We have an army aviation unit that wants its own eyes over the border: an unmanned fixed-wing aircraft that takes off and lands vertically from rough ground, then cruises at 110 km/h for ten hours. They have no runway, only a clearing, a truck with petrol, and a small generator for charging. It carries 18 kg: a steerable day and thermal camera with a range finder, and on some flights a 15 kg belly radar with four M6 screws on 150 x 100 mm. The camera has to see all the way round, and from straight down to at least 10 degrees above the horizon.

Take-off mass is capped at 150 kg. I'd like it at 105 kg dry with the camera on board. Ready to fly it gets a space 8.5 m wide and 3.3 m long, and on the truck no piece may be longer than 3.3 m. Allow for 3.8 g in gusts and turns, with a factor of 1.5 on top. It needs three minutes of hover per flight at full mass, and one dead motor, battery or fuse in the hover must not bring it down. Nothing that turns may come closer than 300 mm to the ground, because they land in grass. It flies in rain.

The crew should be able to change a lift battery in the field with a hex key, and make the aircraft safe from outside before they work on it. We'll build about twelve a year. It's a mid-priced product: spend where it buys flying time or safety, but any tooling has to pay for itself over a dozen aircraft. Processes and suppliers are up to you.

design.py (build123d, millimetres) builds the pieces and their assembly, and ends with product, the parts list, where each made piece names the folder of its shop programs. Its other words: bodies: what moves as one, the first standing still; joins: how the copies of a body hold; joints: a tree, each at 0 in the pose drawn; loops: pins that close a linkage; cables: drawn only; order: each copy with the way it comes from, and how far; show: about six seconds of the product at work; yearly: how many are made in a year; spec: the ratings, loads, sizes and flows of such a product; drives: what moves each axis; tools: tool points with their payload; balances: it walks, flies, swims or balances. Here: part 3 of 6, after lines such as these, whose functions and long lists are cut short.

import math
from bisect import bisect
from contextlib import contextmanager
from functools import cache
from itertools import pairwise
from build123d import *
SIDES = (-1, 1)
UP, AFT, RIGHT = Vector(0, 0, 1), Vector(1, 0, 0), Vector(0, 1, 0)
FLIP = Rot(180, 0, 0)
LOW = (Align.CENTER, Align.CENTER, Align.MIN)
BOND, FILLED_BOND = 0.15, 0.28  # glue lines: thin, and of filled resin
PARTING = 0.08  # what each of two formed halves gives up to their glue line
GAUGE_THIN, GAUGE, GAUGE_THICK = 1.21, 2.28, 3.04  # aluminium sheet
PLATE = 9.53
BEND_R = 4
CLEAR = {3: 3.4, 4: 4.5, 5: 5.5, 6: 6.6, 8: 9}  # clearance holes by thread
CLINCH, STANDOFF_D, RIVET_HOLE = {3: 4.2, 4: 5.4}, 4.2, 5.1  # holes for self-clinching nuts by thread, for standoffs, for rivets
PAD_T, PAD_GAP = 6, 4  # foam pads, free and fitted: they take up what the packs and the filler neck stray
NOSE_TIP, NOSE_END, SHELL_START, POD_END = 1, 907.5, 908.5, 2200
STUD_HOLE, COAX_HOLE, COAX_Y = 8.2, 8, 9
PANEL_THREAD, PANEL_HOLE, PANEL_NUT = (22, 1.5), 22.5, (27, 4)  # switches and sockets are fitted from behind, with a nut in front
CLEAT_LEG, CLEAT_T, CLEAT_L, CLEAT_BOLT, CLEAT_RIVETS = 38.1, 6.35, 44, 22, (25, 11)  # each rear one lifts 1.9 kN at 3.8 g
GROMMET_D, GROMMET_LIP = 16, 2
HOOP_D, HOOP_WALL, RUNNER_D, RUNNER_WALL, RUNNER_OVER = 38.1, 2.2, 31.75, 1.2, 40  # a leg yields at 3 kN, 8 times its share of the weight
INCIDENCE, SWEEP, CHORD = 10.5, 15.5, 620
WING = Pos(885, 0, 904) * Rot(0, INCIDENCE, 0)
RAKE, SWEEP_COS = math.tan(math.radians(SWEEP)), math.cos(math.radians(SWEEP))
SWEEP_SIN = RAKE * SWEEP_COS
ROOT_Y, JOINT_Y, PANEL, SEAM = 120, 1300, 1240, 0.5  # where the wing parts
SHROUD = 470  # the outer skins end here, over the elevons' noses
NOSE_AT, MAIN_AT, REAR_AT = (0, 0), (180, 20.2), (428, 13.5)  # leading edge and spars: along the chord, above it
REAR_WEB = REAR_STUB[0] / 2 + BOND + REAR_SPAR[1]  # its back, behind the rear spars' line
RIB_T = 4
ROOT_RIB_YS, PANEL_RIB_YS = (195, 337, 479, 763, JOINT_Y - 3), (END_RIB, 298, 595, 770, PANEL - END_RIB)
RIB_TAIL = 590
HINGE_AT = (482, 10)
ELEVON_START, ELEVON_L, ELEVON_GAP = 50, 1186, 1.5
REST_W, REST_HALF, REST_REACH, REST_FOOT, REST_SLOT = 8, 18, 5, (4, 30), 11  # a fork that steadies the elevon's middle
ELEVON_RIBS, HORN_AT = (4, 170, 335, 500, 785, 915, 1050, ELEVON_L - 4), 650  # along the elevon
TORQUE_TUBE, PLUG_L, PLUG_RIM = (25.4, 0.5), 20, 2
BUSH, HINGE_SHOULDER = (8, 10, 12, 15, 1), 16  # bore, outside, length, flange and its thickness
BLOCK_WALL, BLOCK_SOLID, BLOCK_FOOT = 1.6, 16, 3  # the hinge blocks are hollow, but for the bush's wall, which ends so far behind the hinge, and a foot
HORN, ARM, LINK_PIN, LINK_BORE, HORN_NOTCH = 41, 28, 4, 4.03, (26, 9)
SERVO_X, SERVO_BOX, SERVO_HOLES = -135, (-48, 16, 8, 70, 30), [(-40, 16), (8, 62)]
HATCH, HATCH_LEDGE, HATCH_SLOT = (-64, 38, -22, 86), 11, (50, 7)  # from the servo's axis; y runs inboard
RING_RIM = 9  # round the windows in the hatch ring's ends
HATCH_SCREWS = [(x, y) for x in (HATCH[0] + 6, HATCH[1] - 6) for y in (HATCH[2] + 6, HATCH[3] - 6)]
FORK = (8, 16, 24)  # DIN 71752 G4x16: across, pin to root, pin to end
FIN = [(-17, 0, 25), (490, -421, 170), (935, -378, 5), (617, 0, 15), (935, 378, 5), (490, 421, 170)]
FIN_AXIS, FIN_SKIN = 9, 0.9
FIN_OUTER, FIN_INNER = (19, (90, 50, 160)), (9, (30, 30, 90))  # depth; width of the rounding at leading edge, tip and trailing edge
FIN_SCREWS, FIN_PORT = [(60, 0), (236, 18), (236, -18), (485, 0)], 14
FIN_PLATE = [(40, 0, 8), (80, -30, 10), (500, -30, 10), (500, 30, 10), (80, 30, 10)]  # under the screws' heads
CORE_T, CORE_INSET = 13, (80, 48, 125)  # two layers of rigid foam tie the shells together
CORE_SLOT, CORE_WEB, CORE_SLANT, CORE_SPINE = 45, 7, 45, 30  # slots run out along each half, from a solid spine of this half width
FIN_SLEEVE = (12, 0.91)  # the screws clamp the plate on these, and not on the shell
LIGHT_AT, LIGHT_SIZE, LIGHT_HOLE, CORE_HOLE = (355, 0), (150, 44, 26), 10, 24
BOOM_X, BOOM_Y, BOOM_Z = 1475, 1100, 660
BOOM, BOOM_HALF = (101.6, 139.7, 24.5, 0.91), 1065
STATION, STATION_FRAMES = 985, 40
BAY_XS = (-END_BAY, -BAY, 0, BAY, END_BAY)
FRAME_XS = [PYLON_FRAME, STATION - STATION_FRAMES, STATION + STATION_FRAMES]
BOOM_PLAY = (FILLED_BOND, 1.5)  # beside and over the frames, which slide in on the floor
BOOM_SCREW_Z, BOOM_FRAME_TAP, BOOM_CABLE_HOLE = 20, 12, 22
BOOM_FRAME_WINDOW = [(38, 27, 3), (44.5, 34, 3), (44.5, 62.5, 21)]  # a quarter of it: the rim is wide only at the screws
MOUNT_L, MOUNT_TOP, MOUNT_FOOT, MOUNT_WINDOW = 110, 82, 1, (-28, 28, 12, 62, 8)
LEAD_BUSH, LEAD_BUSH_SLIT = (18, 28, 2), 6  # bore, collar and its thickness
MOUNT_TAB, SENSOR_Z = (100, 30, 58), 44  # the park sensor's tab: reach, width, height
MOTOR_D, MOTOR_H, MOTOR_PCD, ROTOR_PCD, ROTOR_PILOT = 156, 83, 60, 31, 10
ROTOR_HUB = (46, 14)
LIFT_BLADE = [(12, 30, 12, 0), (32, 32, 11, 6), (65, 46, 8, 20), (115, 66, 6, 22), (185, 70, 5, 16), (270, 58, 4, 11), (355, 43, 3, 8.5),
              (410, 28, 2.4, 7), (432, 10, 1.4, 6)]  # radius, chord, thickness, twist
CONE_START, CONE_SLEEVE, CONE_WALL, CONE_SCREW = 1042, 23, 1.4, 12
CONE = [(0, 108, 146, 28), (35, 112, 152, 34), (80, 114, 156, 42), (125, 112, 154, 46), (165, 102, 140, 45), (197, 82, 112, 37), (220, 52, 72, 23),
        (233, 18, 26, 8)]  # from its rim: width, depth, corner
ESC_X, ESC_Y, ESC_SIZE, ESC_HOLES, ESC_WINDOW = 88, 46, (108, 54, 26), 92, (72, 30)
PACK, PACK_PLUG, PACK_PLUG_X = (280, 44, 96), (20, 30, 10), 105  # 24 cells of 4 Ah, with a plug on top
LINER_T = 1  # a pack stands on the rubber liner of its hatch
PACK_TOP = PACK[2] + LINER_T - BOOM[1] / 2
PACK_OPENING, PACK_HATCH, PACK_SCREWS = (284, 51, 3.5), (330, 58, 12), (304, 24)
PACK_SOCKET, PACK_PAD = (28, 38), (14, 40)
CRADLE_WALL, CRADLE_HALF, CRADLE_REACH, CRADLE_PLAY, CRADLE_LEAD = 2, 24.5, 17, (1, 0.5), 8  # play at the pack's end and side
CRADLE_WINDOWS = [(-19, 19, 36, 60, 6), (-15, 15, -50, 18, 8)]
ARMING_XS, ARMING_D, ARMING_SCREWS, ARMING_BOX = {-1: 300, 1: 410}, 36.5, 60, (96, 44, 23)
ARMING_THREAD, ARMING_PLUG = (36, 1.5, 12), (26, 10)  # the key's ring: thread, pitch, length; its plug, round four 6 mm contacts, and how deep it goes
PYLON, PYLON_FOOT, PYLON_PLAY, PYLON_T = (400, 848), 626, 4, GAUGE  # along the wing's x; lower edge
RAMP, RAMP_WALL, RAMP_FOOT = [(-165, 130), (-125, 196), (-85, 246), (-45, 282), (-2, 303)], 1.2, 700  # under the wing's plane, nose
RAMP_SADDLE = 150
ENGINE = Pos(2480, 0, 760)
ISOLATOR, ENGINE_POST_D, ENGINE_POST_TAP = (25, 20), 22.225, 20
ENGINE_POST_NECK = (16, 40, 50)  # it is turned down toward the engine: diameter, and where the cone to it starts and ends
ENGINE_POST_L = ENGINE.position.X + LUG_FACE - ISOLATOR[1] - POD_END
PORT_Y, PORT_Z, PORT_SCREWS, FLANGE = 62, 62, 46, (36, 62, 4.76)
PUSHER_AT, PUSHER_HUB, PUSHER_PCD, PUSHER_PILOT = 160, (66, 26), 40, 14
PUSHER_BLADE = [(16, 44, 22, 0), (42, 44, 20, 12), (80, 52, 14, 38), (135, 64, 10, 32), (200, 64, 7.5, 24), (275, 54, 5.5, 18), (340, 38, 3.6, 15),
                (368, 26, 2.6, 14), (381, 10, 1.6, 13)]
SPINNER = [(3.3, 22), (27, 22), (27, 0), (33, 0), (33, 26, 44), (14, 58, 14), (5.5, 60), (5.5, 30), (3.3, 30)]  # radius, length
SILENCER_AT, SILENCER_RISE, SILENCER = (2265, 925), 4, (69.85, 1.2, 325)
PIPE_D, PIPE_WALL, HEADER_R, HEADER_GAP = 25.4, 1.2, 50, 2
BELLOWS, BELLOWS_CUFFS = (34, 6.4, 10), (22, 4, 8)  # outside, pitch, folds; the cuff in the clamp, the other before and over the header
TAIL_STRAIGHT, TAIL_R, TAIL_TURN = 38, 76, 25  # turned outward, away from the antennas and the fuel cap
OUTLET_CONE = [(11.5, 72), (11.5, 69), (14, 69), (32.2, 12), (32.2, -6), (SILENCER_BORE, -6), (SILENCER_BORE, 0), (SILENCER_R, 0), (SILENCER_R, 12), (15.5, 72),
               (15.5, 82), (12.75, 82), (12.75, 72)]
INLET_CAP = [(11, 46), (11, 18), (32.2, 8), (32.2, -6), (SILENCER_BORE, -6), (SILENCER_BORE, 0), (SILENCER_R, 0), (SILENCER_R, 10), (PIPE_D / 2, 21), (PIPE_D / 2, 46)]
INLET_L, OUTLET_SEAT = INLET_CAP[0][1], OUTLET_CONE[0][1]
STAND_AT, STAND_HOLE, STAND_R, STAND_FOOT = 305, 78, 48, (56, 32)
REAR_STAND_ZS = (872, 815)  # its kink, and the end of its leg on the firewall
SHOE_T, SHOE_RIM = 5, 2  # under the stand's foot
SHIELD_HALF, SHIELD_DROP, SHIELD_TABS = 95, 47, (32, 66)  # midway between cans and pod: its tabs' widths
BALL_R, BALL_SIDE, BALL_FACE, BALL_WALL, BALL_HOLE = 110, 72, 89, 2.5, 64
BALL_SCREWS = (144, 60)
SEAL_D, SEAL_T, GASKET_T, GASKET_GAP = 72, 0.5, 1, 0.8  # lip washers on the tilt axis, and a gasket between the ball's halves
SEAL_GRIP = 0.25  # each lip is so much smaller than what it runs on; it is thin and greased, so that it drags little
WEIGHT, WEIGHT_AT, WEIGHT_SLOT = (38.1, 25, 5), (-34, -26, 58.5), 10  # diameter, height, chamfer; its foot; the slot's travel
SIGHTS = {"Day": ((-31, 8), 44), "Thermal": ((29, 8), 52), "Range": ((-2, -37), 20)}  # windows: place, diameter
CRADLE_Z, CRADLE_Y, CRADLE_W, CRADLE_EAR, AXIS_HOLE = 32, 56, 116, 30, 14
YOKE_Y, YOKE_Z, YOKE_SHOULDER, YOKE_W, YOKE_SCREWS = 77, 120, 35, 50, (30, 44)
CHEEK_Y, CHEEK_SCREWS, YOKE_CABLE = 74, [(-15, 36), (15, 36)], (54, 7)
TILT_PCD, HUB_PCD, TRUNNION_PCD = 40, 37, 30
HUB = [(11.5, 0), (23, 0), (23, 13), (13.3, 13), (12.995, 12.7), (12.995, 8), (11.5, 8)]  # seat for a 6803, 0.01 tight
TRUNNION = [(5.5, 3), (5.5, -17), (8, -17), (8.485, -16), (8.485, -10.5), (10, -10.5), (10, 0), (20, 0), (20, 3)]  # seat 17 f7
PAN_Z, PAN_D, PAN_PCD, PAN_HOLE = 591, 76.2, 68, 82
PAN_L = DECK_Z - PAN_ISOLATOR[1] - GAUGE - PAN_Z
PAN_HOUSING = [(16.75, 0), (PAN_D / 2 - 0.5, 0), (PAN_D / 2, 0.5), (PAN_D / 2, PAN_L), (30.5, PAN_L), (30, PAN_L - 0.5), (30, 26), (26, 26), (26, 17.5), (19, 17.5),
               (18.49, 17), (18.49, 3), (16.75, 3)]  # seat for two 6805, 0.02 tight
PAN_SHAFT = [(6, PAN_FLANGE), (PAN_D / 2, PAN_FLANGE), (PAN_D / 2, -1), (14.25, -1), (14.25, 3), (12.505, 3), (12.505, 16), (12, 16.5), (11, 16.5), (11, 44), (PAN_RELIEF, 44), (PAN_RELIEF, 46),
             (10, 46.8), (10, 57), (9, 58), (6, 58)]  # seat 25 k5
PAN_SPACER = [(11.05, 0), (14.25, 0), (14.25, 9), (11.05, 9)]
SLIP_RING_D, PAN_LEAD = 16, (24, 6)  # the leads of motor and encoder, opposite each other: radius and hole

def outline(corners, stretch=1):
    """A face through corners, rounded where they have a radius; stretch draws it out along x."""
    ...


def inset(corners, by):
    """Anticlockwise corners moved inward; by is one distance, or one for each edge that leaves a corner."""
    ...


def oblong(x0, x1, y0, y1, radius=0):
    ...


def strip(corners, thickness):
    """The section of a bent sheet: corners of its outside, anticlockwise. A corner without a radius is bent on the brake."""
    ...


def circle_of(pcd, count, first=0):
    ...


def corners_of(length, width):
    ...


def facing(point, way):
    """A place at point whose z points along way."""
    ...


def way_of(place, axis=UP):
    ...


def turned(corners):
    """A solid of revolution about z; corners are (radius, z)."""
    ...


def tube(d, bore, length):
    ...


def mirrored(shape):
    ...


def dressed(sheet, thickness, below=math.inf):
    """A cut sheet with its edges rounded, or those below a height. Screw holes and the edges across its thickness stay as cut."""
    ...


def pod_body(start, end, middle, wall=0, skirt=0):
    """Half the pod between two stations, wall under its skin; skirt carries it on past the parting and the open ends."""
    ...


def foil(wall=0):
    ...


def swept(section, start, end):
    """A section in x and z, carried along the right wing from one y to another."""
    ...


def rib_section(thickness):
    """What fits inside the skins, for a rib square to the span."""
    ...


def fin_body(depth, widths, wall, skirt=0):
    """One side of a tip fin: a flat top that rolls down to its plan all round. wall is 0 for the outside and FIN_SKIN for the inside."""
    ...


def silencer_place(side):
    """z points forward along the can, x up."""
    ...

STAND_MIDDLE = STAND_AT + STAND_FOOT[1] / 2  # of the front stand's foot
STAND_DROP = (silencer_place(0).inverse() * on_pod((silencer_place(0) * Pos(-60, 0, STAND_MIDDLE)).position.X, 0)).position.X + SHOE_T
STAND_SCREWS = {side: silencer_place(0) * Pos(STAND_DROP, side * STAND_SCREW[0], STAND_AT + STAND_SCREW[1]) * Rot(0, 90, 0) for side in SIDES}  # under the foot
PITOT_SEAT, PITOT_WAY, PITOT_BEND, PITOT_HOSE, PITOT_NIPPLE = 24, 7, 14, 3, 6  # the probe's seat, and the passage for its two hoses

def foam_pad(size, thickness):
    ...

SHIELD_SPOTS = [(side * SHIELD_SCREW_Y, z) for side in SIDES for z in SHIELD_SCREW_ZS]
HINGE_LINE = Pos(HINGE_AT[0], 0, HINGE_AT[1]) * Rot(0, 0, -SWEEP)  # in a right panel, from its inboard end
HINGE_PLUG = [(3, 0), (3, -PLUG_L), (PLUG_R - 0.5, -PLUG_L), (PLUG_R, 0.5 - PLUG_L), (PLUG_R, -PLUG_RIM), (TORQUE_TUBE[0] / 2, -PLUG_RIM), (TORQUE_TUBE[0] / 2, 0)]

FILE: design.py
@cache
def make_hinge_plug():
    return turned(HINGE_PLUG)


@cache
def make_elevon_rest():
    """Its foot is bonded to the rear spar. The torque tube turns in its fork, and leaves it aft."""
    spar = (REAR_AT[0] - HINGE_AT[0]) * SWEEP_COS + REAR_WEB + BOND
    with BuildPart() as part:
        with BuildSketch(Plane.XZ):
            add(outline([(spar, -REST_HALF), (REST_REACH, -REST_HALF, 3), (REST_REACH, REST_HALF, 3), (spar, REST_HALF)]))
            with Locations((REST_REACH, 0)):
                SlotCenterToCenter(2 * REST_REACH, TORQUE_TUBE[0] + 0.6, mode=Mode.SUBTRACT)
        extrude(amount=REST_W / 2, both=True)
        with Locations((spar + REST_FOOT[0] / 2, 0, 0)):
            Box(*REST_FOOT, 2 * REST_HALF)
    return part.part


def hinge_block(end):
    """Fills the trailing edge beside an elevon and carries its bush; end is -1 inboard and 1 outboard. A key reaches the hinge screw from below."""
    face = ELEVON_START + (ELEVON_L + ELEVON_GAP if end > 0 else -ELEVON_GAP)
    seat = HINGE_LINE * facing((0, face, 0), RIGHT * -end)
    root, span = REAR_AT[0] + (REAR_WEB + BOND) / SWEEP_COS, (SEAM, 100) if end < 0 else (PANEL - 100, PANEL - SEAM)
    wall, rooms = HINGE_SHOULDER - ELEVON_GAP - 0.4, []
    for skin, front, depth in ((BLOCK_WALL, HINGE_AT[0] + BLOCK_SOLID, BLOCK_WALL), (BLOCK_FOOT, root + BLOCK_FOOT, wall)):
        with BuildPart() as room:
            add(swept((foil(skin) & oblong(front, RIB_TAIL, -50, 50)).face(), span[0] - 1, span[1] + 1))
            with Locations(seat * Pos(0, 0, -depth)):
                Box(500, 500, 200, align=LOW, mode=Mode.SUBTRACT)
        rooms.append(room.part)
    with BuildPart() as part:
        with BuildSketch(mode=Mode.PRIVATE) as section:
            add([rib_section(0) & oblong(root, SHROUD + 2, -50, 50), foil() & oblong(SHROUD + 1, CHORD + 1, -50, 50)])
        add(swept(section.face(), *span))
        add(rooms, mode=Mode.SUBTRACT)
        with Locations(seat):
            Box(500, 500, 200, align=LOW, mode=Mode.SUBTRACT)
            Hole(BUSH[1] / 2 + 0.05, 100)
        with BuildSketch(Plane(HINGE_LINE * Plane.XZ.location).offset(-face - end * wall)):
            add(oblong(-7, 7, -40, 7, 6.9))
        extrude(amount=-100 * end, mode=Mode.SUBTRACT)
    return part.part


@cache
def make_right_inboard_block():
    return hinge_block(-1)


@cache
def make_right_outboard_block():
    return hinge_block(1)


@cache
def make_left_inboard_block():
    return mirrored(make_right_inboard_block())


@cache
def make_left_outboard_block():
    return mirrored(make_right_outboard_block())


@cache
def make_servo_hatch():
    with BuildPart() as part:
        with BuildSketch():
            add(oblong(*HATCH, 5.5))
            SlotOverall(*HATCH_SLOT, mode=Mode.SUBTRACT)
            with Locations(*HATCH_SCREWS, *SERVO_HOLES):
                Circle(CLEAR[3] / 2, mode=Mode.SUBTRACT)
        extrude(amount=GAUGE_THIN / 2, both=True)
    return part.part


SERVO_RIBS = PANEL_RIB_YS[2:4]


@cache
def make_hatch_ring():
    """Spans the two ribs beside the servo, and passes its loads to them and to the lower skin."""
    axis = (ELEVON_START + HORN_AT) * SWEEP_COS - SERVO_X * SWEEP_SIN
    front, rear = HATCH[0] - HATCH_LEDGE, HATCH[1] + HATCH_LEDGE
    inboard, outboard = (y - k * (RIB_T / 2 + BOND) for y, k in zip(SERVO_RIBS, SIDES))
    plan = [(x, (axis - y - x * SWEEP_SIN) / SWEEP_COS, 2) for x, y in ((front, outboard), (rear, outboard), (rear, inboard), (front, inboard))]
    with BuildPart() as part:
        with BuildSketch():
            add(outline(plan))
            for end in (oblong(front, rear, -200, HATCH[2] - RING_RIM), oblong(front, rear, HATCH[3] + RING_RIM, 200)):
                add(outline(inset(plan, RING_RIM)) & end, mode=Mode.SUBTRACT)
            add(oblong(HATCH[0] + HATCH_LEDGE, HATCH[1] - HATCH_LEDGE, HATCH[2] + HATCH_LEDGE, HATCH[3] - HATCH_LEDGE, 8), mode=Mode.SUBTRACT)
            with Locations(*HATCH_SCREWS):
                Circle(3 / 2, mode=Mode.SUBTRACT)
        extrude(amount=GAUGE / 2, both=True)
    return part.part


# ---- Tip fins
OUTER_FIN_HOLES = {FIN_PORT: [Pos(x, y, FIN_OUTER[0]) for x, y in FIN_SCREWS], LIGHT_HOLE: [Pos(*LIGHT_AT, FIN_OUTER[0])]}
INNER_FIN_HOLES = {FIN_SLEEVE[0] + 0.5: [Pos(x, y, FIN_INNER[0]) for x, y in FIN_SCREWS], LIGHT_HOLE: [Pos(*LIGHT_AT, FIN_INNER[0])]}


def fin_shell(form, holes):
    """The core sets the two shells apart and ties them; a bead of filled resin closes their rims."""
    with BuildPart() as part:
        add(fin_body(*form, 0))
        add(fin_body(*form, FIN_SKIN), mode=Mode.SUBTRACT)
        split(bisect_by=Plane.XY.offset(PARTING))
        for d, places in holes.items():
            with Locations(*places):
                Hole(d / 2, form[0])
    return part.part


@cache
def make_outer_fin_shell():
    return fin_shell(FIN_OUTER, OUTER_FIN_HOLES)

@cache
def make_inner_fin_shell():
    return fin_shell(FIN_INNER, INNER_FIN_HOLES)


@cache
def make_fin_core():
    plan = inset(FIN, [*CORE_INSET, *CORE_INSET[::-1]])
    field = outline([corner[:2] for corner in inset(plan, CORE_WEB)]) & oblong(0, 1000, CORE_SPINE, 500)
    lanes = (Rot(0, 0, CORE_SLANT) * oblong(0, 1200, y - CORE_SLOT, y) for y in range(-40, -400, -CORE_SLOT - CORE_WEB))
    slots = [face for slot in (field & lane for lane in lanes) if slot for face in slot.faces()]
    with BuildPart() as part:
        with BuildSketch():
            add(outline([(x, y, 12) for x, y, _ in plan]))
            add([*slots, *(FLIP * slot for slot in slots)], mode=Mode.SUBTRACT)
            with Locations(*FIN_SCREWS[1:3], LIGHT_AT):
                Circle(FIN_PORT / 2 + 1, mode=Mode.SUBTRACT)
        extrude(amount=CORE_T)
    return part.part


@cache
def make_fin_sleeve():
    return tube(FIN_SLEEVE[0], CLEAR[6], FIN_SLEEVE[1])


@cache
def make_fin_plate():
    with BuildPart() as part:
        with BuildSketch():
            add(outline(FIN_PLATE))
            with Locations(*FIN_SCREWS):
                Circle(CLEAR[6] / 2, mode=Mode.SUBTRACT)
            with Locations(LIGHT_AT):
                Circle(CORE_HOLE / 2, mode=Mode.SUBTRACT)
        extrude(amount=GAUGE_THIN)
    return part.part


# ---- Booms
def boom_section(wall=0):
    width, depth, corner, _ = BOOM
    return oblong(wall - width / 2, width / 2 - wall, wall - depth / 2, depth / 2 - wall, corner - wall)


def on_boom_side(x, z, side, out=0):
    return facing((x, side * (BOOM[0] / 2 + out), z), RIGHT * side)


ARMING_PLACES = [Plane((end * x, BOOM[0] / 2, 0), AFT, RIGHT).location for end in SIDES for x in ARMING_XS.values()]
ARMING_HOLES = [place * Pos(k * ARMING_SCREWS / 2, 0) for place in ARMING_PLACES for k in SIDES]
BAY_PLACES = [Pos(x, 0, -BOOM[1] / 2) * FLIP for x in BAY_XS]
BOOM_NUTS = [*(bay * Pos(x, y) * Rot(0, 0, 180 * (x < 0)) for bay in BAY_PLACES for x, y in corners_of(*PACK_SCREWS)),
             *(on_boom_side(end * (CONE_START + CONE_SCREW), 0, side) for side in SIDES for end in SIDES)]
BOOM_HOLES = {
    CLEAR[5]: [on_boom_side(end * x, k * BOOM_SCREW_Z, side) for side in SIDES for end in SIDES for x in FRAME_XS for k in SIDES],
    CLEAR[4]: [*BOOM_NUTS, *ARMING_HOLES],
    ARMING_D: ARMING_PLACES,
    PANEL_HOLE: [Pos(0, 0, BOOM[1] / 2)],
    BOOM_CABLE_HOLE: [facing((end * STATION, 0, k * BOOM[1] / 2), UP * k) for end in SIDES for k in SIDES]}


@cache
def make_boom():
    with BuildPart() as part:
        with BuildSketch(Plane.YZ):
            add(boom_section())
            add(boom_section(BOOM[3]), mode=Mode.SUBTRACT)
        extrude(amount=BOOM_HALF, both=True)
        with BuildSketch(*BAY_PLACES):
            RectangleRounded(*PACK_OPENING)
        extrude(amount=-5, mode=Mode.SUBTRACT)
        for d, places in BOOM_HOLES.items():
            with Locations(*places):
                Hole(d / 2, 5)
    return part.part


BOOM_FRAME_TAPS = [on_boom_side(0, k * BOOM_SCREW_Z, side, -BOOM[3] - BOOM_PLAY[0]) for side in SIDES for k in SIDES]


@cache
def make_boom_frame():
    half, high = (size / 2 - BOOM[3] for size in BOOM[:2])
    with BuildPart() as part:
        with BuildSketch(Plane.YZ):
            add(oblong(BOOM_PLAY[0] - half, half - BOOM_PLAY[0], BOND - high, high - BOOM_PLAY[1], BOOM[2]))
            add(outline([(i * y, k * z, radius) for i, k in ((1, 1), (-1, 1), (-1, -1), (1, -1)) for y, z, radius in BOOM_FRAME_WINDOW[::i * k]]), mode=Mode.SUBTRACT)
        extrude(amount=PLATE / 2, both=True)
        with Locations(*BOOM_FRAME_TAPS):
            Hole(5 / 2, BOOM_FRAME_TAP + 1)
    return part.part


MOUNT_HALF = BOOM[0] / 2 + 0.05 + GAUGE_THICK
MOTOR_SCREWS, ROTOR_SCREWS = circle_of(MOTOR_PCD, 4, 45), circle_of(ROTOR_PCD, 4, 45)


@cache
def make_motor_mount():
    """An open saddle over the boom, with a tab for the park sensor."""
    reach, width, height = MOUNT_TAB
    with BuildPart() as part:
        with BuildSketch(Plane.YZ):
            add(strip([(MOUNT_HALF, MOUNT_FOOT), (MOUNT_HALF, MOUNT_TOP), (-MOUNT_HALF, MOUNT_TOP), (-MOUNT_HALF, MOUNT_FOOT)], GAUGE_THICK))
        extrude(amount=MOUNT_L / 2, both=True)
        with BuildSketch(Plane.XZ):
            add(strip([(0, MOUNT_TOP - GAUGE_THICK), (reach, MOUNT_TOP - GAUGE_THICK), (reach, MOUNT_TOP + height)], GAUGE_THICK))
        extrude(amount=width / 2, both=True)
        extrude(Plane.XZ * oblong(*MOUNT_WINDOW), BOOM[0], both=True, mode=Mode.SUBTRACT)
        Hole(BOOM_CABLE_HOLE / 2)
        with Locations(*MOTOR_SCREWS, *(facing((k * STATION_FRAMES, 0, BOOM_SCREW_Z), RIGHT) for k in SIDES)):
            Hole(CLEAR[5] / 2)
        with Locations(facing((reach, 0, MOUNT_TOP + SENSOR_Z), AFT)):
            Hole(STUD_HOLE / 2, 10)
    return part.part


@cache
def make_lead_bush():
    """Keeps a motor's leads off the edges of boom and mount. The park sensor's lead comes in through its slit."""
    bore, collar, thickness = LEAD_BUSH
    inside, outside, top = bore / 2, BOOM_CABLE_HOLE / 2 - 0.3, MOUNT_TOP - BOOM[1] / 2 - 0.6
    with BuildPart() as part:
        add(turned([(inside, -3, 1), (outside, -3, 0.5), (outside, 0), (collar / 2, 0), (collar / 2, thickness), (outside, thickness), (outside, top, 0.5), (inside, top, 1)]))
        with Locations((collar / 2, 0, 0)):
            Box(collar, LEAD_BUSH_SLIT, 4 * top, mode=Mode.SUBTRACT)
    return part.part


@cache
def make_rotor_plate():
    with BuildPart() as part:
        with BuildSketch():
            Circle(ROTOR_HUB[0] / 2)
            Circle(ROTOR_PILOT / 2 + 0.15, mode=Mode.SUBTRACT)
            with Locations(*ROTOR_SCREWS):
                Circle(CLEAR[4] / 2, mode=Mode.SUBTRACT)
        extrude(amount=GAUGE_THICK)
    return part.part


def cone_body(wall):
    rows = [(x - (wall if x == CONE[-1][0] else 0), w / 2 - wall * (1 + (x / CONE[-1][0]) ** 6), h / 2 - wall * (1 + (x / CONE[-1][0]) ** 6), r) for x, w, h, r in CONE]
    return Solid.make_loft([(Plane.YZ.offset(x) * oblong(-w, w, -h, h, min(r - wall, w - 1))).outer_wire() for x, w, h, r in rows])


@cache
def make_boom_cone():
    """Slips over the boom's end. It carries two motor controllers, whose heat sinks lie in its side windows."""
    with BuildPart() as room:
        add(cone_body(CONE_WALL))
        with Locations(*((ESC_X, side * (ESC_Y + 20), 0) for side in SIDES)):
            Box(ESC_SIZE[0], 40, ESC_WINDOW[1] + 12, mode=Mode.SUBTRACT)
        Box(2 * CONE_SLEEVE + 8, 200, 200, mode=Mode.SUBTRACT)
    with BuildPart() as part:
        add(cone_body(0))
        add(room.part, mode=Mode.SUBTRACT)
        extrude(Plane.YZ * boom_section(-0.3), CONE_SLEEVE, both=True, mode=Mode.SUBTRACT)
        extrude(Plane.YZ * boom_section(BOOM[3]), CONE_SLEEVE + 6, both=True, mode=Mode.SUBTRACT)
        with BuildSketch(Plane.XZ):
            with Locations((ESC_X, 0)):
                RectangleRounded(*ESC_WINDOW, 12)
        extrude(amount=70, both=True, mode=Mode.SUBTRACT)
        with Locations(*CONE_ESC_SCREWS):
            CounterBoreHole(CLEAR[3] / 2, 3.3, 0.01, 10)
        with Locations(*CONE_SCREWS):
            CounterBoreHole(CLEAR[4] / 2, 4.3, 0.01, 10)
    return part.part


CONE_ESC_SCREWS = [facing((ESC_X + k * ESC_HOLES / 2, side * (ESC_Y + 5), 0), RIGHT * side) for side in SIDES for k in SIDES]
CONE_SCREWS = [on_boom_side(CONE_SCREW, 0, side, 3) for side in SIDES]


CRADLE_TOP = BOOM[1] / 2 - BOOM[3] - BOND


@cache
def make_pack_cradle():
    """Drawn about its bay's middle. It guides one end of a pack up into the boom and holds it down; cables pass on both sides."""
    face, shelf, inside = PACK[0] / 2 + CRADLE_PLAY[0], PACK_TOP + PAD_GAP, PACK[1] / 2 + CRADLE_PLAY[1]
    back, nose, foot = face + CRADLE_WALL, face - CRADLE_REACH, CRADLE_LEAD - CRADLE_TOP
    with BuildPart() as part:
        with BuildSketch(Plane.XZ):
            Polygon((back, -CRADLE_TOP), (back, CRADLE_TOP), (face, CRADLE_TOP), (face, foot), (face + 1, -CRADLE_TOP), align=None)
            add(oblong(nose, face, shelf, shelf + CRADLE_WALL))
            add(oblong(PACK_PLUG_X - PACK_SOCKET[0] / 2, face, CRADLE_TOP - CRADLE_WALL, CRADLE_TOP))
        extrude(amount=CRADLE_HALF, both=True)
        with BuildSketch(Plane.YZ.offset(nose)):
            add([outline([(k * inside, CRADLE_TOP), (k * inside, foot + CRADLE_LEAD), (k * (CRADLE_HALF - 0.8), foot), (k * CRADLE_HALF, foot), (k * CRADLE_HALF, CRADLE_TOP)])
                 for k in SIDES])
        extrude(amount=CRADLE_REACH)
        extrude(Pos(0, 0, -CRADLE_TOP) * oblong(back - 1, PACK_HATCH[0] / 2, -6, 6), CRADLE_WALL)
        with BuildSketch(Plane.YZ.offset(face)):
            add([oblong(*window) for window in CRADLE_WINDOWS])
        extrude(amount=CRADLE_WALL, mode=Mode.SUBTRACT)
    return part.part


@cache
def make_pack_pad():
    return foam_pad(PACK_PAD, PAD_T)


def cut_pack_hatch():
    with BuildPart() as part:
        with BuildSketch():
            RectangleRounded(*PACK_HATCH)
            with GridLocations(*PACK_SCREWS, 2, 2):
                Circle(CLEAR[4] / 2, mode=Mode.SUBTRACT)
        extrude(amount=BOOM[3])
    return part.part


@cache
def make_pack_hatch():
    return dressed(cut_pack_hatch(), BOOM[3])


@cache
def make_hatch_liner():
    with BuildPart() as part:
        with BuildSketch():
            RectangleRounded(*PACK[:2], 4)
        extrude(amount=LINER_T)
    return part.part


def ramp_body(wall):
    half = BOOM[0] / 2 + PYLON_T + 0.05 - wall
    sections = []
    for z, nose in RAMP:
        tip, shoulder, end = nose + 2 * wall, nose + 90, PYLON[0] - 0.5 + wall
        rim = [Vector(shoulder, half, z), Vector(end, half, z), Vector(end, -half, z), Vector(shoulder, -half, z)]
        bow = Edge.make_ellipse(shoulder - tip, half, Plane.XY.offset(z).shift_origin((shoulder, 0, z)), 90, 270)
        sections.append(Wire([bow, *(Edge.make_line(a, b) for a, b in zip(rim, rim[1:]))]))
    return Solid.make_loft(sections)


@cache
def make_right_ramp():
    """The pylon's nose, between the boom's back and the wing's leading edge; drawn in the wing's plane."""
    boom = WING.inverse() * Pos(BOOM_X, 0, BOOM_Z)
    with BuildPart() as part:
        add(ramp_body(0))
        add(ramp_body(RAMP_WALL), mode=Mode.SUBTRACT)
        add(Solid.extrude(boom * Pos(-BOOM_HALF, 0, 0) * (Plane.YZ * boom_section(-RAMP_WALL)), way_of(boom, AFT) * 2 * BOOM_HALF)
            & Solid.extrude(Plane.XZ.offset(-100) * oblong(RAMP_SADDLE, PYLON[0] - 0.5, RAMP[0][0], 0), RIGHT * -200))
        extrude(boom * (Plane.YZ * boom_section(-BOND)), BOOM_HALF, both=True, mode=Mode.SUBTRACT)
        with Locations(boom * Pos(0, 0, RAMP_FOOT - BOOM_Z) * FLIP):
            Box(2 * BOOM_HALF, 200, 200, align=LOW, mode=Mode.SUBTRACT)
        add(Pos(0, -BOOM_Y, 0) * swept(foil(-1), BOOM_Y - 100, BOOM_Y + 100), mode=Mode.SUBTRACT)
    return part.part


@cache
def make_left_ramp():
    return mirrored(make_right_ramp())


# ---- Engine mount and exhaust
POST_DRILLED = ENGINE_POST_TAP + 4
ENGINE_POST = [(0, 0), (ENGINE_POST_D / 2 - 0.5, 0), (ENGINE_POST_D / 2, 0.5), (ENGINE_POST_D / 2, ENGINE_POST_NECK[1]), (ENGINE_POST_NECK[0] / 2, ENGINE_POST_NECK[2]),
               (ENGINE_POST_NECK[0] / 2, ENGINE_POST_L - 0.5), (ENGINE_POST_NECK[0] / 2 - 0.5, ENGINE_POST_L), (0, ENGINE_POST_L)]


@cache
def make_engine_post():
    with BuildPart() as part:
        add(turned(ENGINE_POST))
        with Locations(FLIP, Pos(0, 0, ENGINE_POST_L)):
            Hole(6 / 2, ENGINE_POST_TAP)
            Hole(5 / 2, POST_DRILLED)
    return part.part


BELLOWS_FOLDS = BELLOWS_CUFFS[0] + BELLOWS[1] * BELLOWS[2]  # where they end
BELLOWS_SEAT = BELLOWS_FOLDS + BELLOWS_CUFFS[1]
HEADER_END = (silencer_place(0) * Pos(0, 0, -INLET_L - HEADER_GAP - BELLOWS_SEAT)).position - ENGINE.position - UP * PORT_Z  # from the port
HEADER_TURN = 90 - SILENCER_RISE
HEADER_CUT = HEADER_R * math.tan(math.radians(HEADER_TURN / 2))
HEADER_RUN = -HEADER_END.X / math.cos(math.radians(SILENCER_RISE))
HEADER_RISE = HEADER_END.Z - HEADER_RUN * math.sin(math.radians(SILENCER_RISE))


TAIL_LEG = TAIL_STRAIGHT + TAIL_R * math.tan(math.radians(TAIL_TURN / 2))
TAIL_END = Pos(0, 0, TAIL_LEG) * Rot(0, -TAIL_TURN, 0) * Pos(0, 0, TAIL_LEG)


def tail_place(side):
    return silencer_place(side) * Pos(0, 0, SILENCER[2] + OUTLET_SEAT) * Rot(0, 0, -90 * side)


def bent_pipe(corners, radius):
    with BuildPart() as part:
        with BuildLine(Plane.XZ) as path:
            FilletPolyline(*corners, radius=radius)
        with BuildSketch():
            Circle(PIPE_D / 2)
            Circle(PIPE_D / 2 - PIPE_WALL, mode=Mode.SUBTRACT)
        sweep(path=path.wire())
    return part.part


@cache
def make_header():
    return bent_pipe([(0, 0), (0, HEADER_RISE), (HEADER_END.X, HEADER_END.Z)], HEADER_R)


@cache
def make_header_flange():
    with BuildPart() as part:
        with BuildSketch():
            RectangleRounded(*FLANGE[:2], 12)
            Circle(PIPE_D / 2 + 0.1, mode=Mode.SUBTRACT)
            with GridLocations(1, PORT_SCREWS, 1, 2):
                Circle(CLEAR[5] / 2, mode=Mode.SUBTRACT)
        extrude(amount=FLANGE[2])
    return part.part


@cache
def make_silencer_can():
    return tube(SILENCER[0], SILENCER[0] - 2 * SILENCER[1], SILENCER[2])


@cache
def make_inlet_cap():
    return turned(INLET_CAP)


@cache
def make_outlet_cone():
    return turned(OUTLET_CONE)


@cache
def make_tail_pipe():
    return bent_pipe([(0, 0), (0, TAIL_LEG), (TAIL_END.position.X, TAIL_END.position.Z)], TAIL_R)


def stand_plan(foot):
    """The upright of the silencers' stand, x up, down to foot."""
    half, neck = PORT_Y + STAND_R, STAND_FOOT[0] / 2
    right = [(foot, neck), (-STAND_R + 4, neck, 4), (-STAND_R + 4, half, STAND_R - 6), (STAND_R, half, STAND_R), (STAND_R, 22, 30), (30, 0, 12)]
    return outline([*right, *((x, -y, *r) for x, y, *r in right[-2::-1])])


SHIELD_SCREW = 18 - SHIELD_DROP  # between the cans


def stand(leg, holes):
    """Thin stainless, which carries little of the cans' heat down to its foot. leg is the outside of the bend under its upright."""
    with BuildPart() as part:
        with BuildSketch():
            add(stand_plan(leg[1][0] + BEND_R + GAUGE_THIN))
            with GridLocations(1, 2 * PORT_Y, 1, 2):
                Circle(STAND_HOLE / 2, mode=Mode.SUBTRACT)
        extrude(amount=-GAUGE_THIN)
        with BuildSketch(Plane.XZ):
            add(strip(leg, GAUGE_THIN))
        extrude(amount=STAND_FOOT[0] / 2, both=True)
        with Locations(*holes):
            Hole(CLEAR[4] / 2, 4)
    return part.part


FRONT_STAND = silencer_place(0) * Pos(0, 0, STAND_AT)
REAR_KINK, REAR_FOOT = ((silencer_place(0).inverse() * Pos(POD_END + GAUGE_THIN, 0, z)).position for z in REAR_STAND_ZS)
REAR_STAND = silencer_place(0) * Pos(0, 0, REAR_KINK.Z)


def cut_front_stand():
    """Its foot points ahead, so that a driver reaches the screws between the cans."""
    leg = [(STAND_DROP, STAND_FOOT[1]), (STAND_DROP, -GAUGE_THIN), (STAND_DROP + 12, -GAUGE_THIN)]
    return stand(leg, [Pos(SHIELD_SCREW, 0), *(FRONT_STAND.inverse() * screw for screw in STAND_SCREWS.values())])


@cache
def make_front_stand():
    return dressed(cut_front_stand(), GAUGE_THIN)


def cut_rear_stand():
    leg = [(REAR_KINK.X + 12, 0), (REAR_KINK.X, 0), (REAR_FOOT.X, REAR_FOOT.Z - REAR_KINK.Z)]
    return stand(leg, [REAR_STAND.inverse() * Plane.YZ.offset(POD_END + GAUGE_THIN).location * Pos(*spot) for spot in SHIELD_SPOTS])


@cache
def make_rear_stand():
    return dressed(cut_rear_stand(), GAUGE_THIN)


@cache
def make_stand_shoe():
    """Beds the stand's flat foot on the ridge of the pod's back, and keeps its heat from the shells."""
    width, length = STAND_FOOT
    top = silencer_place(0) * facing((STAND_DROP, 0, STAND_MIDDLE), AFT)
    x = round(top.position.X)
    with BuildPart() as part:
        with BuildSketch(Plane(top.position, RIGHT, way_of(top))):
            RectangleRounded(width + 2 * SHOE_RIM, length + 2 * SHOE_RIM, 4)
        extrude(amount=-4 * SHOE_T)
        half = pod_body(x - length, x + length, 0, -BOND, 1)
        add([half, mirrored(half)], mode=Mode.SUBTRACT)
        with Locations(*STAND_SCREWS.values()):
            Hole(CLEAR[4] / 2, 4 * SHOE_T)
    return part.part


SHIELD_WALL = silencer_place(0).inverse() * Plane.YZ.offset(POD_END).location  # the firewall's face, seen from the cans
SHIELD_FRONT = STAND_AT - GAUGE_THIN


def cut_heat_shield():
    """Drawn like the cans. One tab is screwed to the firewall and the other to the front stand; air passes over and under it."""
    foot = (SHIELD_WALL * Pos(0, REAR_STAND_ZS[1], GAUGE_THIN)).position
    rear = foot.Z + (foot.X + SHIELD_DROP) * -math.tan(math.radians(SILENCER_RISE))
    under, bend = -SHIELD_DROP - GAUGE_THIN, BEND_R + GAUGE_THIN + 1
    with BuildPart() as part:
        with BuildSketch(Plane.YZ.offset(under)):
            add(oblong(-SHIELD_HALF, SHIELD_HALF, rear + bend, SHIELD_FRONT - bend, 12))
        extrude(amount=GAUGE_THIN)
        for corners, width in zip(([(SHIELD_SCREW + 10, SHIELD_FRONT), (under, SHIELD_FRONT), (under, SHIELD_FRONT - 2 * bend)],
                                   [(foot.X, foot.Z), (-SHIELD_DROP, rear), (-SHIELD_DROP, rear + 2 * bend)]), SHIELD_TABS):
            with BuildSketch(Plane.XZ):
                add(strip(corners, GAUGE_THIN))
            extrude(amount=width / 2, both=True)
        with Locations((SHIELD_SCREW, 0, STAND_AT), *(SHIELD_WALL * Pos(*spot) for spot in SHIELD_SPOTS)):
            Hole(CLEAR[4] / 2, 4)
    return part.part


@cache
def make_heat_shield():
    return dressed(cut_heat_shield(), GAUGE_THIN)


@cache
def make_spinner():
    return turned(SPINNER)


PUSHER_SCREWS = circle_of(PUSHER_PCD, 6)


@cache
def make_pusher_plate():
    with BuildPart() as part:
        with BuildSketch():
            Circle(PUSHER_HUB[0] / 2)
            Circle(PUSHER_PILOT / 2 + 0.15, mode=Mode.SUBTRACT)
            with Locations(*PUSHER_SCREWS):
                Circle(CLEAR[5] / 2, mode=Mode.SUBTRACT)
        extrude(amount=GAUGE_THICK)
    return part.part


# ---- Turret
PAN_TAP = 12
PAN_TAPS = [Pos(x, y, PAN_L) for x, y in circle_of(PAN_PCD, 4, 45)]
SHAFT_TAPS = [Pos(x, y, -1) for x, y in corners_of(*YOKE_SCREWS)]
TILT_SCREWS, HUB_SCREWS, TRUNNION_SCREWS = (circle_of(pcd, 3, 270) for pcd in (TILT_PCD, HUB_PCD, TRUNNION_PCD))
SENSOR_SCREWS = [(x, y + k * (d / 2 - 6)) for (x, y), d in list(SIGHTS.values())[:2] for k in SIDES] + [SIGHTS["Range"][0]]
TIE_SCREWS = [(k * 46, -k * 36) for k in SIDES]


def on_tilt_axis(side, y, spots):
    return [facing((x, side * y, z), RIGHT * side) for x, z in spots]


@cache
def make_pan_housing():
    with BuildPart() as part:
        add(turned(PAN_HOUSING))
        with Locations(*PAN_TAPS):
            Hole(4 / 2, PAN_TAP)
            Hole(3.3 / 2, PAN_TAP + 3)
    return part.part


@cache
def make_pan_shaft():
    with BuildPart() as part:
        add(turned(PAN_SHAFT))
        with Locations(*SHAFT_TAPS):
            Hole(4 / 2, 10)
    return part.part


@cache
def make_pan_cap():
    """Carries the slip ring, so that the turret comes off as a whole with four screws."""
    with BuildPart() as part:
        with BuildSketch():
            Circle(PAN_D / 2)
            for d, spots in ((CLEAR[4], circle_of(PAN_PCD, 4, 45)), (SLIP_RING_D + 0.3, [(0, 0)]), (PAN_LEAD[1], circle_of(2 * PAN_LEAD[0], 2))):
                with Locations(*spots):
                    Circle(d / 2, mode=Mode.SUBTRACT)
        extrude(amount=GAUGE)
    return part.part


@cache
def make_pan_spacer():
    return turned(PAN_SPACER)


YOKE_OUT, YOKE_TOP = YOKE_Y + GAUGE_THICK, YOKE_Z + GAUGE_THICK
YOKE = [(YOKE_OUT, -YOKE_W / 2), (YOKE_OUT, YOKE_TOP - YOKE_SHOULDER), (YOKE_OUT - YOKE_SHOULDER, YOKE_TOP)]
# Holes in the legs, as x and z, by diameter: the motor's side, then the trunnion's
YOKE_HOLES = {-1: {CLEAR[3]: TILT_SCREWS, 3: CHEEK_SCREWS, AXIS_HOLE: [(0, 0)], YOKE_CABLE[1]: [(0, YOKE_CABLE[0])]},
              1: {3: [*TRUNNION_SCREWS, *CHEEK_SCREWS], 20.2: [(0, 0)], YOKE_CABLE[1]: [(0, YOKE_CABLE[0])]}}
CRADLE_HOLES = {-1: {CLEAR[3]: TILT_SCREWS, AXIS_HOLE: [(0, 0)]}, 1: {3: HUB_SCREWS, AXIS_HOLE: [(0, 0)]}}


@cache
def make_yoke():
    with BuildPart() as part:
        with BuildSketch(Plane.YZ):
            add(strip([*YOKE, *((-y, z) for y, z in YOKE[::-1])], GAUGE_THICK))
        extrude(amount=YOKE_W / 2, both=True)
        extrude(Plane.XZ * oblong(-YOKE_W / 2, YOKE_W / 2, -YOKE_W / 2, 200, 20), 100, both=True, mode=Mode.INTERSECT)
        with Locations((0, 0, YOKE_Z)):
            Hole(20 / 2, 10)
            with GridLocations(*YOKE_SCREWS, 2, 2):
                Hole(CLEAR[4] / 2, 10)
        for side, holes in YOKE_HOLES.items():
            for d, spots in holes.items():
                with Locations(*on_tilt_axis(side, YOKE_OUT, spots)):
                    Hole(d / 2, 5)
    return part.part


CRADLE_SIDE = [(-CRADLE_W / 2, 100), (-CRADLE_W / 2, 12, 6), (-20, -CRADLE_EAR, 16), (20, -CRADLE_EAR, 16), (CRADLE_W / 2, 12, 6), (CRADLE_W / 2, 100)]


@cache
def make_camera_cradle():
    top = CRADLE_Z + GAUGE_THICK
    with BuildPart() as part:
        with BuildSketch(Plane.YZ):
            add(strip([(CRADLE_Y, -CRADLE_EAR), (CRADLE_Y, top), (-CRADLE_Y, top), (-CRADLE_Y, -CRADLE_EAR)], GAUGE_THICK))
        extrude(amount=CRADLE_W / 2, both=True)
        extrude(Plane.XZ * outline(CRADLE_SIDE), 100, both=True, mode=Mode.INTERSECT)
        with Locations(*SENSOR_SCREWS):
            Hole(CLEAR[4] / 2)
        with Locations(*TIE_SCREWS):
            Hole(3 / 2)
        with BuildSketch(Plane.XY.offset(CRADLE_Z)):
            with Locations(WEIGHT_AT[:2]):
                SlotCenterToCenter(WEIGHT_SLOT, CLEAR[6])
        extrude(amount=GAUGE_THICK, mode=Mode.SUBTRACT)
        for side, holes in CRADLE_HOLES.items():
            for d, spots in holes.items():
                with Locations(*on_tilt_axis(side, CRADLE_Y, spots)):
                    Hole(d / 2, 5)
    return part.part


BALANCE_WEIGHT = [(3, 0), (WEIGHT[0] / 2 - 0.5, 0), (WEIGHT[0] / 2, 0.5), (WEIGHT[0] / 2, WEIGHT[1] - WEIGHT[2]), (WEIGHT[0] / 2 - WEIGHT[2], WEIGHT[1]), (3, WEIGHT[1])]


@cache
def make_balance_weight():
    return turned(BALANCE_WEIGHT)


@cache
def make_bearing_hub():
    with BuildPart() as part:
        add(turned(HUB))
        with Locations(*HUB_SCREWS):
            Hole(CLEAR[3] / 2)
    return part.part


@cache
def make_trunnion():
    with BuildPart() as part:
        add(turned(TRUNNION))
        with Locations(*TRUNNION_SCREWS):
            Hole(CLEAR[3] / 2)
    return part.part


def ball_body(wall):
    with BuildPart() as part:
        Sphere(BALL_R - wall, rotation=(90, 0, 0))
        with Locations((0, 0, wall - BALL_FACE)):
            Box(2 * BALL_R + 2, 2 * (BALL_SIDE - wall), 2 * BALL_R + 2, align=LOW, mode=Mode.INTERSECT)
    return part.part


def ball_half(way, bosses):
    """way is 1 for the back and -1 for the face; bosses are (place, radius, height of their end)."""
    with BuildPart() as room:
        add(ball_body(BALL_WALL))
        for (x, y), radius, end in bosses:
            with Locations(facing((x, y, end), UP * way)):
                Cylinder(radius, BALL_R, align=LOW, mode=Mode.SUBTRACT)
    with BuildPart() as part:
        add(ball_body(0))
        add(room.part, mode=Mode.SUBTRACT)
        with Locations(facing((0, 0, 0), UP * -way)):
            Box(3 * BALL_R, 3 * BALL_R, 2 * BALL_R, align=LOW, mode=Mode.SUBTRACT)
        with Locations(facing((0, 0, 0), RIGHT)):
            Hole(BALL_HOLE / 2)
    return part.part


@cache
def make_ball_back():
    seat = CRADLE_Z + GAUGE_THICK
    with BuildPart() as part:
        add(ball_half(1, [*((spot, 6.5, -1) for spot in corners_of(*BALL_SCREWS)), *((spot, 7, seat) for spot in TIE_SCREWS)]))
        with BuildSketch():
            Circle(BALL_R + 1)
            with GridLocations(*BALL_SCREWS, 2, 2):
                Circle(7, mode=Mode.SUBTRACT)
        extrude(amount=GASKET_GAP, mode=Mode.SUBTRACT)
        with Locations(*(Pos(x, y, 5) for x, y in corners_of(*BALL_SCREWS))):
            CounterBoreHole(2, 4, 0.01, 100)
        with Locations(*(Pos(x, y, seat + 6) for x, y in TIE_SCREWS)):
            CounterBoreHole(CLEAR[3] / 2, 3.3, 0.01, 100)
    return part.part


@cache
def make_ball_face():
    with BuildPart() as part:
        add(ball_half(-1, [(spot, 4.5, 1) for spot in corners_of(*BALL_SCREWS)]))
        with GridLocations(*BALL_SCREWS, 2, 2):
            Hole(2.8 / 2, 14)
        for (x, y), d in SIGHTS.values():
            with Locations((x, y, -BALL_FACE)):
                Hole(d / 2, 2 * BALL_WALL)
    return part.part


@cache
def make_ball_gasket():
    """Half the ball's rim, from one hole on the tilt axis to the other."""
    with BuildPart() as part:
        with BuildSketch():
            add(Circle(BALL_R, mode=Mode.PRIVATE).face() & oblong(BALL_HOLE / 2, 2 * BALL_R, -BALL_SIDE, BALL_SIDE))
            add(Circle(BALL_R - BALL_WALL, mode=Mode.PRIVATE).face() & oblong(0, 2 * BALL_R, BALL_WALL - BALL_SIDE, BALL_SIDE - BALL_WALL), mode=Mode.SUBTRACT)
        extrude(amount=GASKET_T)
    return part.part


@cache
def make_motor_seal():
    return tube(SEAL_D, 2 * TILT_STATOR[3][0] - SEAL_GRIP, SEAL_T)


@cache
def make_hub_seal():
    return tube(SEAL_D, 2 * TRUNNION[5][0] - SEAL_GRIP, SEAL_T)


CHEEK_SEAT = 12


@cache
def make_yoke_cheek():
    """Carries the ball's outline on over a leg of the yoke."""
    with BuildPart() as room:
        Sphere(BALL_R - BALL_WALL, rotation=(90, 0, 0))
        with Locations(*on_tilt_axis(1, YOKE_OUT, CHEEK_SCREWS)):
            Cylinder(5.5, 40, align=LOW, mode=Mode.SUBTRACT)
    with BuildPart() as part:
        Sphere(BALL_R, rotation=(90, 0, 0))
        add(room.part, mode=Mode.SUBTRACT)
        with Locations((0, CHEEK_Y - 150, 0)):
            Box(300, 300, 300, mode=Mode.SUBTRACT)
        with Locations((0, YOKE_OUT - 10, BALL_R / 2)):
            Box(YOKE_W + 1, 20, BALL_R, mode=Mode.SUBTRACT)
        with Locations(*on_tilt_axis(1, YOKE_OUT + CHEEK_SEAT, CHEEK_SCREWS)):
            CounterBoreHole(CLEAR[3] / 2, 3.3, 0.01, 30)
    return part.part


# ---- Standard parts
CAP_HEADS = {3: (5.5, 3, 2.5), 4: (7, 4, 3), 5: (8.5, 5, 4), 6: (10, 6, 5), 8: (13, 8, 6)}  # across, high, key
BUTTON_HEADS = {3: (5.7, 1.65, 2), 4: (7.6, 2.2, 2.5), 5: (9.5, 2.75, 3), 6: (10.5, 3.3, 4)}
PAN_HEADS = {3.5: (6.6, 2.9, 2.5)}
HEX_HEADS = {6: (10, 4)}
CLINCH_BODIES = {3: (6.3, 1.5), 4: (7.9, 2)}  # across, high
RIVET_GRIP = CLEAT_T + GAUGE  # solid rivets, as set: their heads close on cleat and keel
NUTS = {"ISO7040 M6": (6, 10, 7), "ISO4035 M4": (4, 7, 2), "ISO4035 M6": (6, 10, 3), "ISO4035 M8x1": (8, 13, 4)}  # thread, flats, height


def screw(corners, top, key):
    with BuildPart() as part:
        add(turned(corners))
        with BuildSketch(Plane.XY.offset(top)):
            RegularPolygon(key / 2, 6, major_radius=False)
        extrude(amount=-0.45 * key, mode=Mode.SUBTRACT)
    return part.part


@cache
def make_cap_screw(d, length):
    across, high, key = CAP_HEADS[d]
    return screw([(0, -length), (d / 2, -length), (d / 2, 0), (across / 2, 0), (across / 2, high), (0, high)], high, key)


@cache
def make_button_screw(d, length):
    across, high, key = (BUTTON_HEADS | PAN_HEADS)[d]
    return screw([(0, -length), (d / 2, -length), (d / 2, 0), (across / 2, 0), (across / 2, 0.25 * high), (0.65 * key, high), (0, high)], high, key)


@cache
def make_hex_bolt(d, length):
    flats, high = HEX_HEADS[d]
    with BuildPart() as part:
        with BuildSketch():
            RegularPolygon(flats / 2, 6, major_radius=False)
        extrude(amount=high)
        with Locations(FLIP):
            Cylinder(d / 2, length, align=LOW)
    return part.part


@cache
def make_nut(name):
    d, flats, high = NUTS[name]
    with BuildPart() as part:
        with BuildSketch():
            RegularPolygon(flats / 2, 6, major_radius=False)
            Circle(d / 2, mode=Mode.SUBTRACT)
        extrude(amount=high)
    return part.part


@cache
def make_rivet():
    return turned([(0, -RIVET_GRIP - 3), (2.6, -RIVET_GRIP - 2.3), (4.35, -RIVET_GRIP), (2.5, -RIVET_GRIP), (2.5, 0), (4.35, 0), (2.6, 2.3), (0, 3)])


@cache
def make_clinch_nut(d):
    across, high = CLINCH_BODIES[d]
    return turned([(d / 2, -0.9), (CLINCH[d] / 2, -0.9), (CLINCH[d] / 2, 0), (across / 2, 0), (across / 2, high), (d / 2, high)])


@cache
def make_tube(d, bore, length):
    return tube(d, bore, length)

@cache
def make_bearing_ring(bearing, outer):
    bore, outside, width = bearing
    split = bore + 0.32 * (outside - bore)
    if outer:
        return turned([(split / 2 + 0.25, 0), (outside / 2, 0, 0.3), (outside / 2, width, 0.3), (split / 2 + 0.25, width)])
    return turned([(bore / 2, 0, 0.3), (split / 2, 0), (split / 2, width), (bore / 2, width, 0.3)])


@cache
def make_grommet(d, bore, sheet):
    return turned([(bore / 2, -2), (d / 2 + 0.5, -2), (d / 2 + 1.2, 0), (d / 2, 0), (d / 2, sheet), (d / 2 + 3, sheet), (d / 2 + 3, sheet + GROMMET_LIP), (bore / 2, sheet + GROMMET_LIP)])


@cache
def make_bush():
    bore, outside, length, flange, lip = BUSH
    return turned([(bore / 2 + 0.02, lip), (bore / 2 + 0.02, -length), (outside / 2, -length), (outside / 2, 0), (flange / 2, 0), (flange / 2, lip)])


@cache
def make_shoulder_screw():
    """ISO 7379, 8 x 16 with M6; z = 0 is the end of the shoulder."""
    top = HINGE_SHOULDER + 5.5
    return screw([(0, -11), (3, -11), (3, 0), (3.99, 0), (3.99, HINGE_SHOULDER), (6.5, HINGE_SHOULDER), (6.5, top), (0, top)], top, 4)


@cache
def make_fork():
    """z runs from the pin to the threaded end; the pin lies along y."""
    across, root, end = FORK
    with BuildPart() as part:
        with Locations((0, 0, -5)):
            Box(across, across, root + 9, align=LOW)
        with Locations((0, 0, root)):
            Cylinder(across / 2 - 0.3, end - root, align=LOW)
        Box(2 * across, across / 2, 2 * root, mode=Mode.SUBTRACT)
        with Locations((0, 0, end)):
            Hole(4 / 2, end - root + 1)
        with Locations(facing((0, 0, 0), RIGHT)):
            Hole(LINK_PIN / 2)
    return part.part


@cache
def make_fork_pin():
    r, groove = LINK_PIN / 2 - 0.015, -FORK[0] - 0.1
    return turned([(0, 1.5), (0, -10.5), (r, -10.5), (r, groove - 0.65), (1.6, groove - 0.65), (1.6, groove), (r, groove), (r, 0), (3, 0), (3, 1.5)])


@cache
def make_e_clip():
    with BuildPart() as part:
        with BuildSketch():
            Circle(3.5)
            Circle(1.6, mode=Mode.SUBTRACT)
            Polygon((0, -1.3), (4, -2), (4, 2), (0, 1.3), align=None, mode=Mode.SUBTRACT)
        extrude(amount=0.6)
    return part.part


@cache
def make_rod(length):
    return turned([(0, 0), (0, -length), (2, -length), (2, 0)])


@cache
def make_runner_plug():
    r = RUNNER_D / 2
    return turned([(0, -14), (r - RUNNER_WALL - 0.5, -14), (r - RUNNER_WALL + 0.25, -11), (r - RUNNER_WALL + 0.25, 0), (r, 0), (r, 9, 8), (0, 9)])


# ---- Bought units
@cache
def make_motor_stator():
    with BuildPart() as part:
        add(turned([(0, 10), (9, 10), (9, 0), (42, 0), (42, 6), (60, 24), (60, 30), (70, 30), (70, 58), (56, 58), (56, 36), (20, 36), (20, 61.8), (7.55, 61.8), (7.55, 13), (0, 13)]))
        with Locations((0, 0, 44)):
            with PolarLocations(67, 12):
                Box(14, 3, 30, mode=Mode.SUBTRACT)
        with Locations(*MOTOR_SCREWS):
            Hole(5 / 2, 11)
    return part.part


@cache
def make_motor_bell():
    r, hub = MOTOR_D / 2, ROTOR_HUB[0] / 2
    with BuildPart() as part:
        add(turned([(0, 14), (7.5, 14), (7.5, 62), (71, 62), (71, 27), (r, 27), (r, 64, 3), (hub + 5, 70), (hub, 74), (hub, MOTOR_H), (ROTOR_PILOT / 2, MOTOR_H),
                    (ROTOR_PILOT / 2, MOTOR_H + 16), (0, MOTOR_H + 16)]))
        with Locations((0, 0, 70)):
            with PolarLocations(50, 6):
                Hole(15, 10)
        with Locations(*((x, y, MOTOR_H) for x, y in ROTOR_SCREWS)):
            Hole(4 / 2, 12)
    return part.part


def propeller(blade, hub, pilot, screws, size, hand):
    """Two blades on a hub, for thrust along z; hand is 1 if it turns anticlockwise seen from there."""
    sections = []
    for radius, chord, thick, twist in blade:
        ridge = [Vector(0, hand * chord * y, thick * z) for y, z in ((-0.55, 0), (-0.15, 0.46), (0.25, 0.5), (0.45, 0), (0.25, -0.46), (-0.15, -0.36))]
        sections.append(Pos(radius, 0, hub[1] / 2) * Rot(hand * twist, 0, 0) * Wire([Edge.make_spline([*ridge, ridge[0]], parameters=list(range(7)))]))
    with BuildPart() as part:
        Cylinder(hub[0] / 2, hub[1], align=LOW)
        with PolarLocations(0, 2):
            add(Solid.make_loft(sections))
        Hole(pilot / 2 + 0.02)
        with Locations(*screws):
            Hole(CLEAR[size] / 2)
    return part.part


@cache
def make_lift_rotor(hand):
    return propeller(LIFT_BLADE, ROTOR_HUB, ROTOR_PILOT, ROTOR_SCREWS, 4, hand)


@cache
def make_pusher():
    return propeller(PUSHER_BLADE, PUSHER_HUB, PUSHER_PILOT, PUSHER_SCREWS, 5, -1)


@cache
def make_controller():
    """z points at the heat sink, whose face is z = 0."""
    with BuildPart() as part:
        with BuildSketch():
            RectangleRounded(*ESC_SIZE[:2], 5)
        extrude(amount=-ESC_SIZE[2])
        with GridLocations(1, 7, 1, 4):
            Box(ESC_WINDOW[0], 4, 16, mode=Mode.SUBTRACT)
        with GridLocations(ESC_HOLES, 1, 2, 1):
            Hole(3 / 2, 8)
    return part.part


@cache
def make_pack():
    with BuildPart() as part:
        with BuildSketch(Plane.YZ):
            RectangleRounded(*PACK[1:], 4)
        extrude(amount=PACK[0] / 2, both=True)
        with BuildSketch(Plane.XY.offset(PACK[2] / 2)):
            with Locations((PACK_PLUG_X, 0)):
                RectangleRounded(*PACK_PLUG[:2], 4)
        extrude(amount=PACK_PLUG[2], taper=10)
    return part.part


@cache
def make_pack_socket():
    with BuildPart() as part:
        Box(*PACK_SOCKET, CRADLE_TOP - CRADLE_WALL - BOND - PACK_TOP - 1, align=LOW)
        with BuildSketch():
            RectangleRounded(PACK_PLUG[0] + 1, PACK_PLUG[1] + 1, 4)
        extrude(amount=PACK_PLUG[2], mode=Mode.SUBTRACT)
    return part.part


@cache
def make_arming_socket():
    """z = 0 bears on the inside of the boom's wall."""
    with BuildPart() as part:
        with BuildSketch():
            RectangleRounded(*ARMING_BOX[:2], 3)
        extrude(amount=-ARMING_BOX[2])
        Cylinder(ARMING_THREAD[0] / 2, ARMING_THREAD[2], align=LOW)
        with GridLocations(ARMING_SCREWS, 1, 2, 1):
            Hole(4 / 2, 10)
        with Locations((0, 0, ARMING_THREAD[2])):
            Hole(ARMING_PLUG[0] / 2 + 0.1, ARMING_THREAD[2] + ARMING_PLUG[1] + 1)
    return part.part


@cache
def make_arming_key():
    """Its ring screws onto the socket, and draws the plug home."""
    (thread, _, seat), (plug, depth) = ARMING_THREAD, ARMING_PLUG
    return turned([(0, -depth), (plug / 2, -depth), (plug / 2, seat), (thread / 2, seat), (thread / 2, 3), (21, 3), (21, 18, 2), (12, 18), (12, 28, 3), (0, 28)])


@cache
def make_panel_unit(body, head):
    """A switch or socket whose threaded bushing passes through a wall; z = 0 bears on the wall's inside."""
    with BuildPart() as part:
        add(turned([(0, -3), (14, -3), (14, 0), (PANEL_THREAD[0] / 2, 0), (PANEL_THREAD[0] / 2, BUSHING_L), *head]))
        with BuildSketch(Plane.XY.offset(-3)):
            RectangleRounded(*body[:2], 4)
        extrude(amount=3 - body[2])
    return part.part


@cache
def make_panel_nut():
    with BuildPart() as part:
        with BuildSketch():
            RegularPolygon(PANEL_NUT[0] / 2, 6, major_radius=False)
            Circle(PANEL_THREAD[0] / 2, mode=Mode.SUBTRACT)
        extrude(amount=PANEL_NUT[1])
    return part.part


@cache
def make_stud_unit(corners):
    return turned(corners)


PARK_SENSOR = ((0, -19), (4, -19), (4, 0), (7, 0), (7, 16, 2), (0, 16))
ROD = ((0, -10), (4, -10), (4, 0), (10, 0), (10, 22), (7, 30), (6, 152, 5), (0, 152))
STUB = ((0, -10), (4, -10), (4, 0), (14, 0), (14, 58, 3), (10, 58), (10, 78, 4), (0, 78))
SHORT_STUB = (*STUB[:4], (14, 56, 4), (0, 56))
AIR_PROBE = ((0, -6), (4, -6), (4, 0), (7, 0), (7, 6), (4, 9), (4, 22, 3), (0, 22))
PITOT = ((0, -PITOT_SEAT), (4, -PITOT_SEAT), (4, 120), (1.5, 140), (0.8, 140), (0.8, 125), (0, 125))
BUSHING_L = 8
SADDLE_RISE = 5
PANEL_UNITS = {"Kill switch": ((58, 40, 44), ((7, BUSHING_L), (7, 12), (10, 12), (10, 20, 3), (0, 20))),  # body, and the head's corners
               "Master switch": ((48, 40, 44), ((10, BUSHING_L), (10, 12), (7, 13), (7, 24, 2), (0, 24))),
               "Charge socket": ((30, 30, 24), ((10, BUSHING_L), (10, 15, 2), (0, 15))),
               "Boom socket": ((30, 30, 14), ((8, BUSHING_L), (8, -2), (0, -2)))}
BOOM_PLUG = ((0, -2), (8, -2), (8, BUSHING_L), (11, BUSHING_L), (11, 20), (7, 26), (0, 26))
